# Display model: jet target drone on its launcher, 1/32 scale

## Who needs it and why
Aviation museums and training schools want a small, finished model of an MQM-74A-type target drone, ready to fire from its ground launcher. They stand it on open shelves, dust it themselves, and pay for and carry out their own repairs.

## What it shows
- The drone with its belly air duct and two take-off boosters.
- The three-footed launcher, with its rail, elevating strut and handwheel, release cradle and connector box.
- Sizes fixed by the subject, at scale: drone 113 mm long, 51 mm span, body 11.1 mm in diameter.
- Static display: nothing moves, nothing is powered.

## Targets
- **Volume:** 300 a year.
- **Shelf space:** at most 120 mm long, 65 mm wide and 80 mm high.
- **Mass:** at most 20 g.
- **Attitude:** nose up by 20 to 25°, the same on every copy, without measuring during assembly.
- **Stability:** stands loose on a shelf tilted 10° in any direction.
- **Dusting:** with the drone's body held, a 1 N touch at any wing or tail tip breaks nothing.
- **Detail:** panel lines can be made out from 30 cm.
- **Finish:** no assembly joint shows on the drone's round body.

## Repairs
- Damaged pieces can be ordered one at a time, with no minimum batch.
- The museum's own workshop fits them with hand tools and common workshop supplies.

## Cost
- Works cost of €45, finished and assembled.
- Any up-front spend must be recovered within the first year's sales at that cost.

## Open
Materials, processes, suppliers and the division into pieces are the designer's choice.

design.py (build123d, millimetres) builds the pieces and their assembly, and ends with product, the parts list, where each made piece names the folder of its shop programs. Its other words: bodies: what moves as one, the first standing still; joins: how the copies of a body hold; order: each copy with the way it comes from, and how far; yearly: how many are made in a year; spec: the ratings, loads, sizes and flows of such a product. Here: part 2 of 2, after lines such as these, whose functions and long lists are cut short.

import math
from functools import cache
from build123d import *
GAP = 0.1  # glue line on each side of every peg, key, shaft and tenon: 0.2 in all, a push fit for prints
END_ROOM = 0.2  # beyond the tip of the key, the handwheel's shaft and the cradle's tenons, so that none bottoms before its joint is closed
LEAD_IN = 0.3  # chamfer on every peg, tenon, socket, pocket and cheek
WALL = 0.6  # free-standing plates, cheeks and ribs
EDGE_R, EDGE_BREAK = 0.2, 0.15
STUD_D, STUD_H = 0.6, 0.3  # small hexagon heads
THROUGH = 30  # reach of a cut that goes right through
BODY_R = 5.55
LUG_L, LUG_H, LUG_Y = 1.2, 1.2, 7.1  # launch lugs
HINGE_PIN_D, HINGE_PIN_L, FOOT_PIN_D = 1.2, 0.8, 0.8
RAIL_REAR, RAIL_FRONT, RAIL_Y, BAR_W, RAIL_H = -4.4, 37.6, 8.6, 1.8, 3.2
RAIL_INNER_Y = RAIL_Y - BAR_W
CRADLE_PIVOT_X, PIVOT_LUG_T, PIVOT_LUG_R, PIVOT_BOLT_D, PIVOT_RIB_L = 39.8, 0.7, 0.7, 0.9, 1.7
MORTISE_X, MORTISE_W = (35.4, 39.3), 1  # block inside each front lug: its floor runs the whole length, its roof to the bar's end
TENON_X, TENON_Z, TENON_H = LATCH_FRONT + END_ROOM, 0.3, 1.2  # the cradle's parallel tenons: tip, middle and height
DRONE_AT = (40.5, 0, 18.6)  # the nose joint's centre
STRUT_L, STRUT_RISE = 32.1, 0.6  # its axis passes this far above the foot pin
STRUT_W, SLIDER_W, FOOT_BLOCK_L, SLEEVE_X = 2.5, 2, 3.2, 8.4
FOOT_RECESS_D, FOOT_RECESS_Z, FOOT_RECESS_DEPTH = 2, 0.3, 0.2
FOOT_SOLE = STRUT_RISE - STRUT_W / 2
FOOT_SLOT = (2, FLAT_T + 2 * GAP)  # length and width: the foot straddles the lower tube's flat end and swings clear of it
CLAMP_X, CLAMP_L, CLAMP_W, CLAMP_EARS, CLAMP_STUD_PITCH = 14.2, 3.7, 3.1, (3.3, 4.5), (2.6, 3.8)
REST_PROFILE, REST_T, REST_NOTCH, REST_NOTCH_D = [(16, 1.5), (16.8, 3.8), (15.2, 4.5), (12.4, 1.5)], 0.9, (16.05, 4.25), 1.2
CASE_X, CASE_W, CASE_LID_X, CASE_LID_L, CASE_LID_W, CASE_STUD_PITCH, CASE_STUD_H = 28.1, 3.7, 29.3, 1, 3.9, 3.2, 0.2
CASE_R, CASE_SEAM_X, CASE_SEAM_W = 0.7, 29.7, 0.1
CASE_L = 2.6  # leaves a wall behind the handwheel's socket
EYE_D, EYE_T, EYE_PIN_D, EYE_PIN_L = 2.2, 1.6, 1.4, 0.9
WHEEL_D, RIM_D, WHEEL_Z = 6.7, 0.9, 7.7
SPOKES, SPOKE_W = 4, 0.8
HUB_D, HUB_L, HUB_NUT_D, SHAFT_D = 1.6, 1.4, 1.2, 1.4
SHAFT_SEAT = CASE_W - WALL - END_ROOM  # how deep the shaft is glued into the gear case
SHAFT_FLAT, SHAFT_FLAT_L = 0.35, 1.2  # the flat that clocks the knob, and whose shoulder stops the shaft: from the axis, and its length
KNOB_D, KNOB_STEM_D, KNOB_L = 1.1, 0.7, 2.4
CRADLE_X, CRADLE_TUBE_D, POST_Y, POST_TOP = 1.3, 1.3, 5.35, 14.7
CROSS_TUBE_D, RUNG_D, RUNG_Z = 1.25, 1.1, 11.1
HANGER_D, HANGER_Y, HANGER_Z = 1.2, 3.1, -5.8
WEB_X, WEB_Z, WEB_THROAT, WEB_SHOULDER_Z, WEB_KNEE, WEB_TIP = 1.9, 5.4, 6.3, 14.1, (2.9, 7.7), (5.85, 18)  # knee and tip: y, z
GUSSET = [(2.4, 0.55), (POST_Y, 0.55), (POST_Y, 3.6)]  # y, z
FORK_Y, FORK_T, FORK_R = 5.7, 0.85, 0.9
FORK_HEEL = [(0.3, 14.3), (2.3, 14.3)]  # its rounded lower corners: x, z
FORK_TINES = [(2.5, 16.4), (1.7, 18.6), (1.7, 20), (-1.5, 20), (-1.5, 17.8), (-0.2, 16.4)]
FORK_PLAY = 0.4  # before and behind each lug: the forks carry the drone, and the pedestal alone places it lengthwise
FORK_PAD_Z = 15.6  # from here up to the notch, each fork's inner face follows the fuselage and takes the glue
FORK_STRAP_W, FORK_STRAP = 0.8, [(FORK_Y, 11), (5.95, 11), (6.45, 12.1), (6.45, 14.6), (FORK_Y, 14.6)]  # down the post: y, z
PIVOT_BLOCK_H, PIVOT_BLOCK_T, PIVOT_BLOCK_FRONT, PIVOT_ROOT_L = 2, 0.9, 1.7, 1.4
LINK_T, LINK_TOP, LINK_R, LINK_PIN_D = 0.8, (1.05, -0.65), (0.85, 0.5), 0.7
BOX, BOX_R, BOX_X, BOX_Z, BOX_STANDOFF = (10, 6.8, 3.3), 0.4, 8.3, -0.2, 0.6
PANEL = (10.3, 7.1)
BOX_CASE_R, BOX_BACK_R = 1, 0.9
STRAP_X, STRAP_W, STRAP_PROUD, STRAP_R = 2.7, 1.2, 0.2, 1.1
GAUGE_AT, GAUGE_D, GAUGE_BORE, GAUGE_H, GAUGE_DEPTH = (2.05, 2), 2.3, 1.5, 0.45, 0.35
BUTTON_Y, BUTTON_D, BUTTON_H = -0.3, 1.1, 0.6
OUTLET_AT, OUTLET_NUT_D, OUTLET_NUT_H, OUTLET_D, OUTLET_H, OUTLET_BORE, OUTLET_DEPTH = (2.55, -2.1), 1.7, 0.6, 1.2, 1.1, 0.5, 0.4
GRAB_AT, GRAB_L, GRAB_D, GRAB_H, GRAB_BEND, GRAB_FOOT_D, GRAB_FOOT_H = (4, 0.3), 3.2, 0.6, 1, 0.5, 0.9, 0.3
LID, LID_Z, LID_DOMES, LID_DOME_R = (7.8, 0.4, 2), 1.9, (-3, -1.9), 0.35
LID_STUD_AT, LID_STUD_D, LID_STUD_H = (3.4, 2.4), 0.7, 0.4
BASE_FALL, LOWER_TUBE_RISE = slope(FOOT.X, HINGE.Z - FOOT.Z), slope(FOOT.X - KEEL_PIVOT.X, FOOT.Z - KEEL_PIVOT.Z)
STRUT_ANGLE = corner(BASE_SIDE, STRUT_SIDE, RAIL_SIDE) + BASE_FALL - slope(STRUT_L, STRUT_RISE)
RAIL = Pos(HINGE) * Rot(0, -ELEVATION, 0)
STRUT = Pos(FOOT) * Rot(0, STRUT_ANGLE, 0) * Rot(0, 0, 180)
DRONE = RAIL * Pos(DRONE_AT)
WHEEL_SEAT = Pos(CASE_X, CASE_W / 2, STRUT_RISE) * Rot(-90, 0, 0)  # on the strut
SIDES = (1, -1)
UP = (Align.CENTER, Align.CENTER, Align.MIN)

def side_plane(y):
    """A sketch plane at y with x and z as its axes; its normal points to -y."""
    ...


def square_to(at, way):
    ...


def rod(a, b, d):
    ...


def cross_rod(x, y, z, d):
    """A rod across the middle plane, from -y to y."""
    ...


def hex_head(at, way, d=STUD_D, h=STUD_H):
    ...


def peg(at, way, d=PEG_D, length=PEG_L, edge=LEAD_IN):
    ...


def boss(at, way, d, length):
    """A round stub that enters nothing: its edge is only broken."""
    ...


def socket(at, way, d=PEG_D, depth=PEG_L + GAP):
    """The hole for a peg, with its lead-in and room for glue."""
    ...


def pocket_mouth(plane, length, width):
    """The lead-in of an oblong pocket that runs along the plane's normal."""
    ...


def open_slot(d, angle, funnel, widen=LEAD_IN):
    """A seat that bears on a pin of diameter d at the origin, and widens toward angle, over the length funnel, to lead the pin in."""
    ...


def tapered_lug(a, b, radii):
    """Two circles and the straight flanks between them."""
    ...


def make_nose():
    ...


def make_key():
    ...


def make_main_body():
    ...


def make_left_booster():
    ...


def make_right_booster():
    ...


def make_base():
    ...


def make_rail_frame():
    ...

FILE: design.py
def make_strut():
    lengths = (  # start, end, width, corner radius: foot block, slider, sleeve, clamp, gear case, its flange, their seam, lid
        (-FOOT_BLOCK_L / 2, FOOT_BLOCK_L / 2, STRUT_W, EDGE_R),
        (FOOT_BLOCK_L / 2, SLEEVE_X, SLIDER_W, EDGE_R),
        (SLEEVE_X, CASE_X, STRUT_W, EDGE_R),
        (CLAMP_X - CLAMP_L / 2, CLAMP_X + CLAMP_L / 2, CLAMP_W, EDGE_R),
        (CASE_LID_X - CASE_L, CASE_LID_X, CASE_W, CASE_R),
        (CASE_LID_X, CASE_SEAM_X, CASE_LID_W, EDGE_R),
        (CASE_SEAM_X, CASE_SEAM_X + CASE_SEAM_W, CASE_W, EDGE_R),
        (CASE_SEAM_X + CASE_SEAM_W, CASE_LID_X + CASE_LID_L, CASE_LID_W, EDGE_R),
    )
    with BuildPart() as strut:
        for start, end, width, radius in lengths:
            with BuildSketch(Plane.YZ.offset(start)):
                with Locations((0, STRUT_RISE)):
                    RectangleRounded(width, width, radius)
            extrude(amount=end - start)
        with Locations((CLAMP_X, 0, STRUT_RISE)):  # the clamp's ears and bolts
            Box(*CLAMP_EARS, WALL)
            with GridLocations(*CLAMP_STUD_PITCH, 2, 2):
                add(hex_head((0, 0, -WALL / 2 - STUD_H), (0, 0, 1), h=WALL + 2 * STUD_H))
        with BuildSketch(Plane.XZ):  # notched rest
            with Locations((0, STRUT_RISE)):
                Polygon(REST_PROFILE, align=None)
                with Locations(REST_NOTCH):
                    Circle(REST_NOTCH_D / 2, mode=Mode.SUBTRACT)
        extrude(amount=REST_T / 2, both=True)
        with Locations(square_to((CASE_LID_X + CASE_LID_L, 0, STRUT_RISE), (1, 0, 0)), square_to((CASE_LID_X, 0, STRUT_RISE), (-1, 0, 0))):  # the lid's bolts and nuts
            with GridLocations(CASE_STUD_PITCH, CASE_STUD_PITCH, 2, 2):
                add(hex_head((0, 0, 0), (0, 0, 1), h=CASE_STUD_H))
        with BuildPart() as eye:  # eye, with a lead-in on both sides, and its pins
            with BuildSketch(Plane.XZ):
                with Locations((STRUT_L, STRUT_RISE)):
                    Circle(EYE_D / 2)
                    Rectangle(STRUT_L - CASE_LID_X, EYE_D, align=(Align.MAX, Align.CENTER))
            extrude(amount=EYE_T / 2, both=True)
            chamfer(eye.faces().filter_by(Axis.Y).edges(), LEAD_IN)
        add([peg((STRUT_L, s * EYE_T / 2, STRUT_RISE), (0, s, 0), EYE_PIN_D, EYE_PIN_L) for s in SIDES])
        for s in SIDES:  # the foot's recessed sides
            with BuildSketch(side_plane(s * STRUT_W / 2)):
                with Locations((0, FOOT_RECESS_Z)):
                    add(open_slot(FOOT_RECESS_D, -90, -FOOT_SOLE, widen=0))
            extrude(amount=s * FOOT_RECESS_DEPTH, mode=Mode.SUBTRACT)
        with BuildSketch(Plane.XZ):  # the foot drops over its pin; the slot's straight flanks take the strut's thrust
            add(open_slot(FOOT_PIN_D, -90, FOOT_BLOCK_L, widen=0))
        extrude(amount=STRUT_W, both=True, mode=Mode.SUBTRACT)
        with BuildSketch(Plane.XZ):  # slot for the end of the base's lower tube
            add([open_slot(FOOT_SLOT[0] - 2 * GAP, angle, FOOT_BLOCK_L, widen=0) for angle in (-90, -STRUT_ANGLE - LOWER_TUBE_RISE)])
        extrude(amount=FOOT_SLOT[1] / 2, both=True, mode=Mode.SUBTRACT)
        for slot in ((FOOT_PIN_D + 2 * GAP, STRUT_W), FOOT_SLOT):
            add(pocket_mouth(Plane.XY.offset(FOOT_SOLE), *slot), mode=Mode.SUBTRACT)
        with BuildPart(mode=Mode.SUBTRACT):  # socket for the handwheel
            with Locations(WHEEL_SEAT):
                add(socket((0, 0, 0), (0, 0, -1), SHAFT_D, SHAFT_SEAT + END_ROOM))
                with Locations((0, SHAFT_FLAT + GAP, SHAFT_FLAT_L - SHAFT_SEAT)):  # the ledge for its flat and shoulder
                    Box(CASE_W, CASE_W, CASE_W, align=(Align.CENTER, Align.MIN, Align.MAX), mode=Mode.SUBTRACT)
    return strut.part


def make_handwheel():
    rim_r = (WHEEL_D - RIM_D) / 2
    with BuildPart() as wheel:
        add(peg((0, 0, WHEEL_Z), (0, 0, -1), SHAFT_D, WHEEL_Z + SHAFT_SEAT))
        with BuildSketch(Plane.YZ):  # the flat and its lead-in
            with Locations((SHAFT_FLAT, -SHAFT_SEAT)):
                Polygon((-LEAD_IN, 0), (SHAFT_D, 0), (SHAFT_D, SHAFT_FLAT_L), (0, SHAFT_FLAT_L), (0, LEAD_IN), align=None)
        extrude(amount=SHAFT_D, both=True, mode=Mode.SUBTRACT)
        add(boss((0, 0, WHEEL_Z - HUB_L / 2), (0, 0, 1), HUB_D, HUB_L))
        add(hex_head((0, 0, WHEEL_Z + HUB_L / 2), (0, 0, 1), HUB_NUT_D))
        with Locations((0, 0, WHEEL_Z)):
            Torus(rim_r, RIM_D / 2)
        with Locations((rim_r, 0, WHEEL_Z)):  # crank knob
            Cylinder(KNOB_STEM_D / 2, KNOB_L, align=UP)
            with Locations((0, 0, KNOB_L)):
                Sphere(KNOB_D / 2)
        with Locations((0, 0, WHEEL_Z)):
            with PolarLocations(rim_r / 2, SPOKES):
                Box(rim_r, SPOKE_W, WALL)
    return wheel.part


def make_cradle():
    x, r = CRADLE_X, CRADLE_TUBE_D / 2
    notch, mouth = LUG_L / 2 + FORK_PLAY, LUG_L / 2 + FORK_PLAY + LEAD_IN
    shoulder_x = MORTISE_X[1] - CRADLE_PIVOT_X
    with BuildPart() as left_side:
        add(rod((x, POST_Y, -r), (x, POST_Y, POST_TOP), CRADLE_TUBE_D))
        add(rod((x, HANGER_Y, 0), (x, HANGER_Y, HANGER_Z), HANGER_D))
        with BuildSketch(side_plane(FORK_Y)) as fork:  # fork, notched for the drone's lug
            Polygon(FORK_HEEL + FORK_TINES, align=None)
            fillet(fork.vertices().group_by(Axis.Y)[0], FORK_R)
            with Locations((DRONE_AT[0] - LUG_L / 2 - CRADLE_PIVOT_X, DRONE_AT[2] - LUG_H / 2)):
                flank = [(notch, 0), (notch, LUG_H), (mouth, LUG_H + WALL), (mouth, THROUGH)]
                Polygon(flank + [(-u, v) for u, v in flank[::-1]], align=None, mode=Mode.SUBTRACT)
        extrude(amount=-FORK_T)
        with BuildPart():  # glue pad inside the fork, behind the web
            extrude(fork.sketch, amount=FORK_Y / 2)
            with Locations((WEB_X - WALL, 0, FORK_PAD_Z)):
                Box(THROUGH, THROUGH, DRONE_AT[2] - LUG_H / 2 - FORK_PAD_Z, align=(Align.MAX, Align.CENTER, Align.MIN), mode=Mode.INTERSECT)
            add(rod((-THROUGH, 0, DRONE_AT[2]), (THROUGH, 0, DRONE_AT[2]), 2 * (BODY_R + GAP)), mode=Mode.SUBTRACT)
        with BuildSketch(Plane.YZ.offset(x)):
            Polygon(FORK_STRAP, align=None)
        extrude(amount=FORK_STRAP_W / 2, both=True)
        with BuildPart() as block:  # pivot block; behind its shoulder it runs on as a parallel tenon
            with BuildSketch(side_plane(RAIL_INNER_Y - GAP)):
                with Locations((shoulder_x, 0)):
                    Rectangle(PIVOT_BLOCK_FRONT - shoulder_x, PIVOT_BLOCK_H, align=(Align.MIN, Align.CENTER))
                with Locations((shoulder_x, TENON_Z)):
                    Rectangle(MORTISE_X[1] - TENON_X, TENON_H, align=(Align.MAX, Align.CENTER))
            extrude(amount=PIVOT_BLOCK_T)
            chamfer(block.faces().sort_by(Axis.X)[0].edges(), LEAD_IN)
        with Locations((PIVOT_BLOCK_FRONT, RAIL_INNER_Y - GAP, 0)):  # the block's root in the post
            Box(PIVOT_ROOT_L, RAIL_INNER_Y - GAP - POST_Y, PIVOT_BLOCK_H, align=(Align.MAX, Align.MAX, Align.CENTER))
        with BuildSketch(side_plane(POST_Y)):  # link and its boss
            add(tapered_lug(LINK_TOP, (x, HANGER_Z), LINK_R))
        extrude(amount=LINK_T / 2, both=True)
        add(rod((x, POST_Y - r, HANGER_Z), (x, POST_Y + r, HANGER_Z), CRADLE_TUBE_D))
        with BuildSketch(Plane.YZ.offset(x)):
            Polygon(GUSSET, align=None)
        extrude(amount=WALL / 2, both=True)
    with BuildPart() as cradle:
        add(left_side.part)
        mirror(about=Plane.XZ)
        for y, z, d in ((POST_Y, 0, CROSS_TUBE_D), (POST_Y, RUNG_Z, RUNG_D), (HANGER_Y + r, HANGER_Z, CRADLE_TUBE_D), (POST_Y, HANGER_Z, LINK_PIN_D)):
            add(cross_rod(x, y, z, d))
        with BuildSketch(Plane.YZ.offset(WEB_X)):  # web with its U-shaped throat
            with BuildLine():
                Polyline((0, WEB_Z), (POST_Y, WEB_Z), (POST_Y, WEB_SHOULDER_Z), (WEB_TIP[0], WEB_SHOULDER_Z), WEB_TIP, WEB_KNEE)
                Spline(WEB_KNEE, (0, WEB_THROAT), tangents=(Vector(WEB_KNEE) - Vector(WEB_TIP), (-1, 0)))
                mirror(about=Plane.YZ)
            make_face()
        extrude(amount=-WALL)
    return cradle.part


def grab_handle(x, z):
    feet = [Vector(x, GRAB_AT[1] + s * GRAB_L / 2, z) for s in SIDES]
    with BuildPart() as handle:
        with BuildLine() as path:
            FilletPolyline(feet[0], feet[0] + (0, 0, GRAB_H), feet[1] + (0, 0, GRAB_H), feet[1], radius=GRAB_BEND)
        with BuildSketch(square_to(feet[0], (0, 0, 1))):
            Circle(GRAB_D / 2)
        sweep(path=path.wire())
        with Locations(*feet):
            Cylinder(GRAB_FOOT_D / 2, GRAB_FOOT_H, align=UP)
    return handle.part


def make_connector_box():
    length, height, depth = BOX
    face_z = BOX_STANDOFF + depth
    with BuildPart() as box:
        with BuildSketch(Plane.XY.offset(BOX_STANDOFF)):  # case
            RectangleRounded(length, height, BOX_CASE_R)
        extrude(amount=depth)
        fillet(box.faces().sort_by(Axis.Z)[0].edges(), BOX_BACK_R)
        with BuildSketch(Plane.XY.offset(face_z)):  # front panel
            RectangleRounded(*PANEL, BOX_R)
        extrude(amount=-WALL)
        for s in SIDES:
            with BuildSketch(Plane.YZ.offset(s * STRAP_X)):  # mounting strap with its peg
                RectangleRounded(height + 2 * STRAP_PROUD, depth, STRAP_R, align=(Align.CENTER, Align.MIN))
            extrude(amount=STRAP_W / 2, both=True)
            add(peg((s * STRAP_X, -BOX_Z, 0), (0, 0, -1)))
            with Locations((s * GAUGE_AT[0], GAUGE_AT[1], face_z)):  # gauge
                Cylinder(GAUGE_D / 2, GAUGE_H, align=UP)
                with Locations((0, 0, GAUGE_H - GAUGE_DEPTH)):
                    Cylinder(GAUGE_BORE / 2, GAUGE_H, align=UP, mode=Mode.SUBTRACT)
            with Locations((s * OUTLET_AT[0], OUTLET_AT[1], face_z)):  # outlet
                add(hex_head((0, 0, 0), (0, 0, 1), OUTLET_NUT_D, OUTLET_NUT_H))
                Cylinder(OUTLET_D / 2, OUTLET_H, align=UP)
                with Locations((0, 0, OUTLET_H - OUTLET_DEPTH)):
                    Cylinder(OUTLET_BORE / 2, OUTLET_H, align=UP, mode=Mode.SUBTRACT)
            add(grab_handle(s * GRAB_AT[0], face_z))
        add(boss((0, BUTTON_Y, face_z), (0, 0, 1), BUTTON_D, BUTTON_H))
        with Locations((0, height / 2, LID_Z)):  # lid on top, with its stud and two domes
            Box(LID[0], 2 * LID[1], LID[2])
        add(boss((LID_STUD_AT[0], height / 2 + LID[1], LID_STUD_AT[1]), (0, 1, 0), LID_STUD_D, LID_STUD_H))
        with Locations(*[(x, height / 2, LID_Z + LID[2] / 2) for x in LID_DOMES]):
            Sphere(LID_DOME_R)
    return box.part


if __name__ == "__main__":
    assembly = Compound(children=[
        Location() * make_base(),  # Base-1
        STRUT * make_strut(),  # Strut-1
        RAIL * make_rail_frame(),  # Rail frame-1
        STRUT * WHEEL_SEAT * make_handwheel(),  # Handwheel-1
        RAIL * Pos(BOX_X, -RAIL_Y, BOX_Z) * Rot(90, 0, 0) * make_connector_box(),  # Connector box-1
        RAIL * Pos(CRADLE_PIVOT_X, 0, 0) * make_cradle(),  # Cradle-1
        DRONE * make_main_body(),  # Main body-1
        DRONE * make_key(),  # Key-1
        DRONE * make_nose(),  # Nose-1
        DRONE * Pos(0, BODY_R, 0) * make_left_booster(),  # Left booster-1
        DRONE * Pos(0, -BODY_R, 0) * make_right_booster(),  # Right booster-1
    ])

SAND, OLIVE, SILVER = "#c0a985 paint", "#7d6a36 paint", "#d6d0ca paint"
FINISHES = {
    "Base": OLIVE, "Strut": OLIVE, "Rail frame": OLIVE, "Handwheel": OLIVE, "Connector box": SILVER, "Cradle": SILVER,
    "Main body": SAND, "Key": "grey plastic", "Nose": SAND, "Left booster": SILVER, "Right booster": SILVER,
}
GLUED = [  # with cyanoacrylate, on faces left bare of paint; the launcher's joints are seated dry, and thin glue is then run in
    ("Strut", "Base"), ("Rail frame", "Base"), ("Rail frame", "Strut"), ("Handwheel", "Strut"), ("Connector box", "Rail frame"), ("Cradle", "Rail frame"),
    ("Key", "Main body"), ("Nose", "Key"), ("Nose", "Main body"), ("Main body", "Cradle"), ("Main body", "Rail frame"),
    ("Left booster", "Main body"), ("Right booster", "Main body"),
]


def heading(place, *direction):
    """A direction of a placed piece, in the product's frame."""
    return list((place * Pos(direction)).position - place.position)


# It is a show piece to be lifted by its fuselage: handwheel, tailplanes, fin and wings break at a few newtons.
product = {
    "name": "Target drone on its launcher, 1/32 display model",
    "yearly": 300,
    "pieces": {name: {"folder": name.lower().replace(" ", "_"), "material": "resin", "finish": finish} for name, finish in FINISHES.items()},
    "bodies": {"model": [f"{name}-1" for name in FINISHES]},
    "joins": [[f"{a}-1", f"{b}-1", "glue"] for a, b in GLUED],
    "order": [
        {"group": "drone", "steps": [  # glued bare, with the two rims held flush in a vee; the nose joint is then filled and sanded, and the drone is painted as one
            {"put": ["Main body-1"]},
            {"put": ["Key-1"], "from": heading(DRONE, 1, 0, 0), "travel": 10},
            {"put": ["Nose-1"], "from": heading(DRONE, 1, 0, 0), "travel": 10},
        ]},
        {"put": ["Base-1"]},
        {"put": ["Strut-1"], "from": heading(STRUT, 0, 0, 1), "travel": 20},  # it swings freely on its pin: one hand holds its head up until the rail is on
        {"put": ["Rail frame-1"], "from": [0, 0, 1], "travel": 25},  # the other hand lowers it; the closed triangle sets all angles and stands dry, and the three pivots are then glued
        {"put": ["Handwheel-1"], "from": [0, -1, 0], "travel": 25},  # pushed in to its shoulder, and held square while the glue takes
        {"put": ["Connector box-1"], "from": [0, -1, 0], "travel": 20},
        {"put": ["Cradle-1"], "from": heading(RAIL, 1, 0, 0), "travel": 20},  # slid in to its shoulders, it lies on the mortises' floors, and is glued once the drone lies in its forks
        {"put": ["@drone"], "from": heading(DRONE, 0, 0, 1), "travel": 30},
        {"put": ["Left booster-1"], "from": [0, 1, 0], "travel": 25},
        {"put": ["Right booster-1"], "from": [0, -1, 0], "travel": 25},
    ],
    "spec": {"size": [None, None, 71], "grams": 13},
}
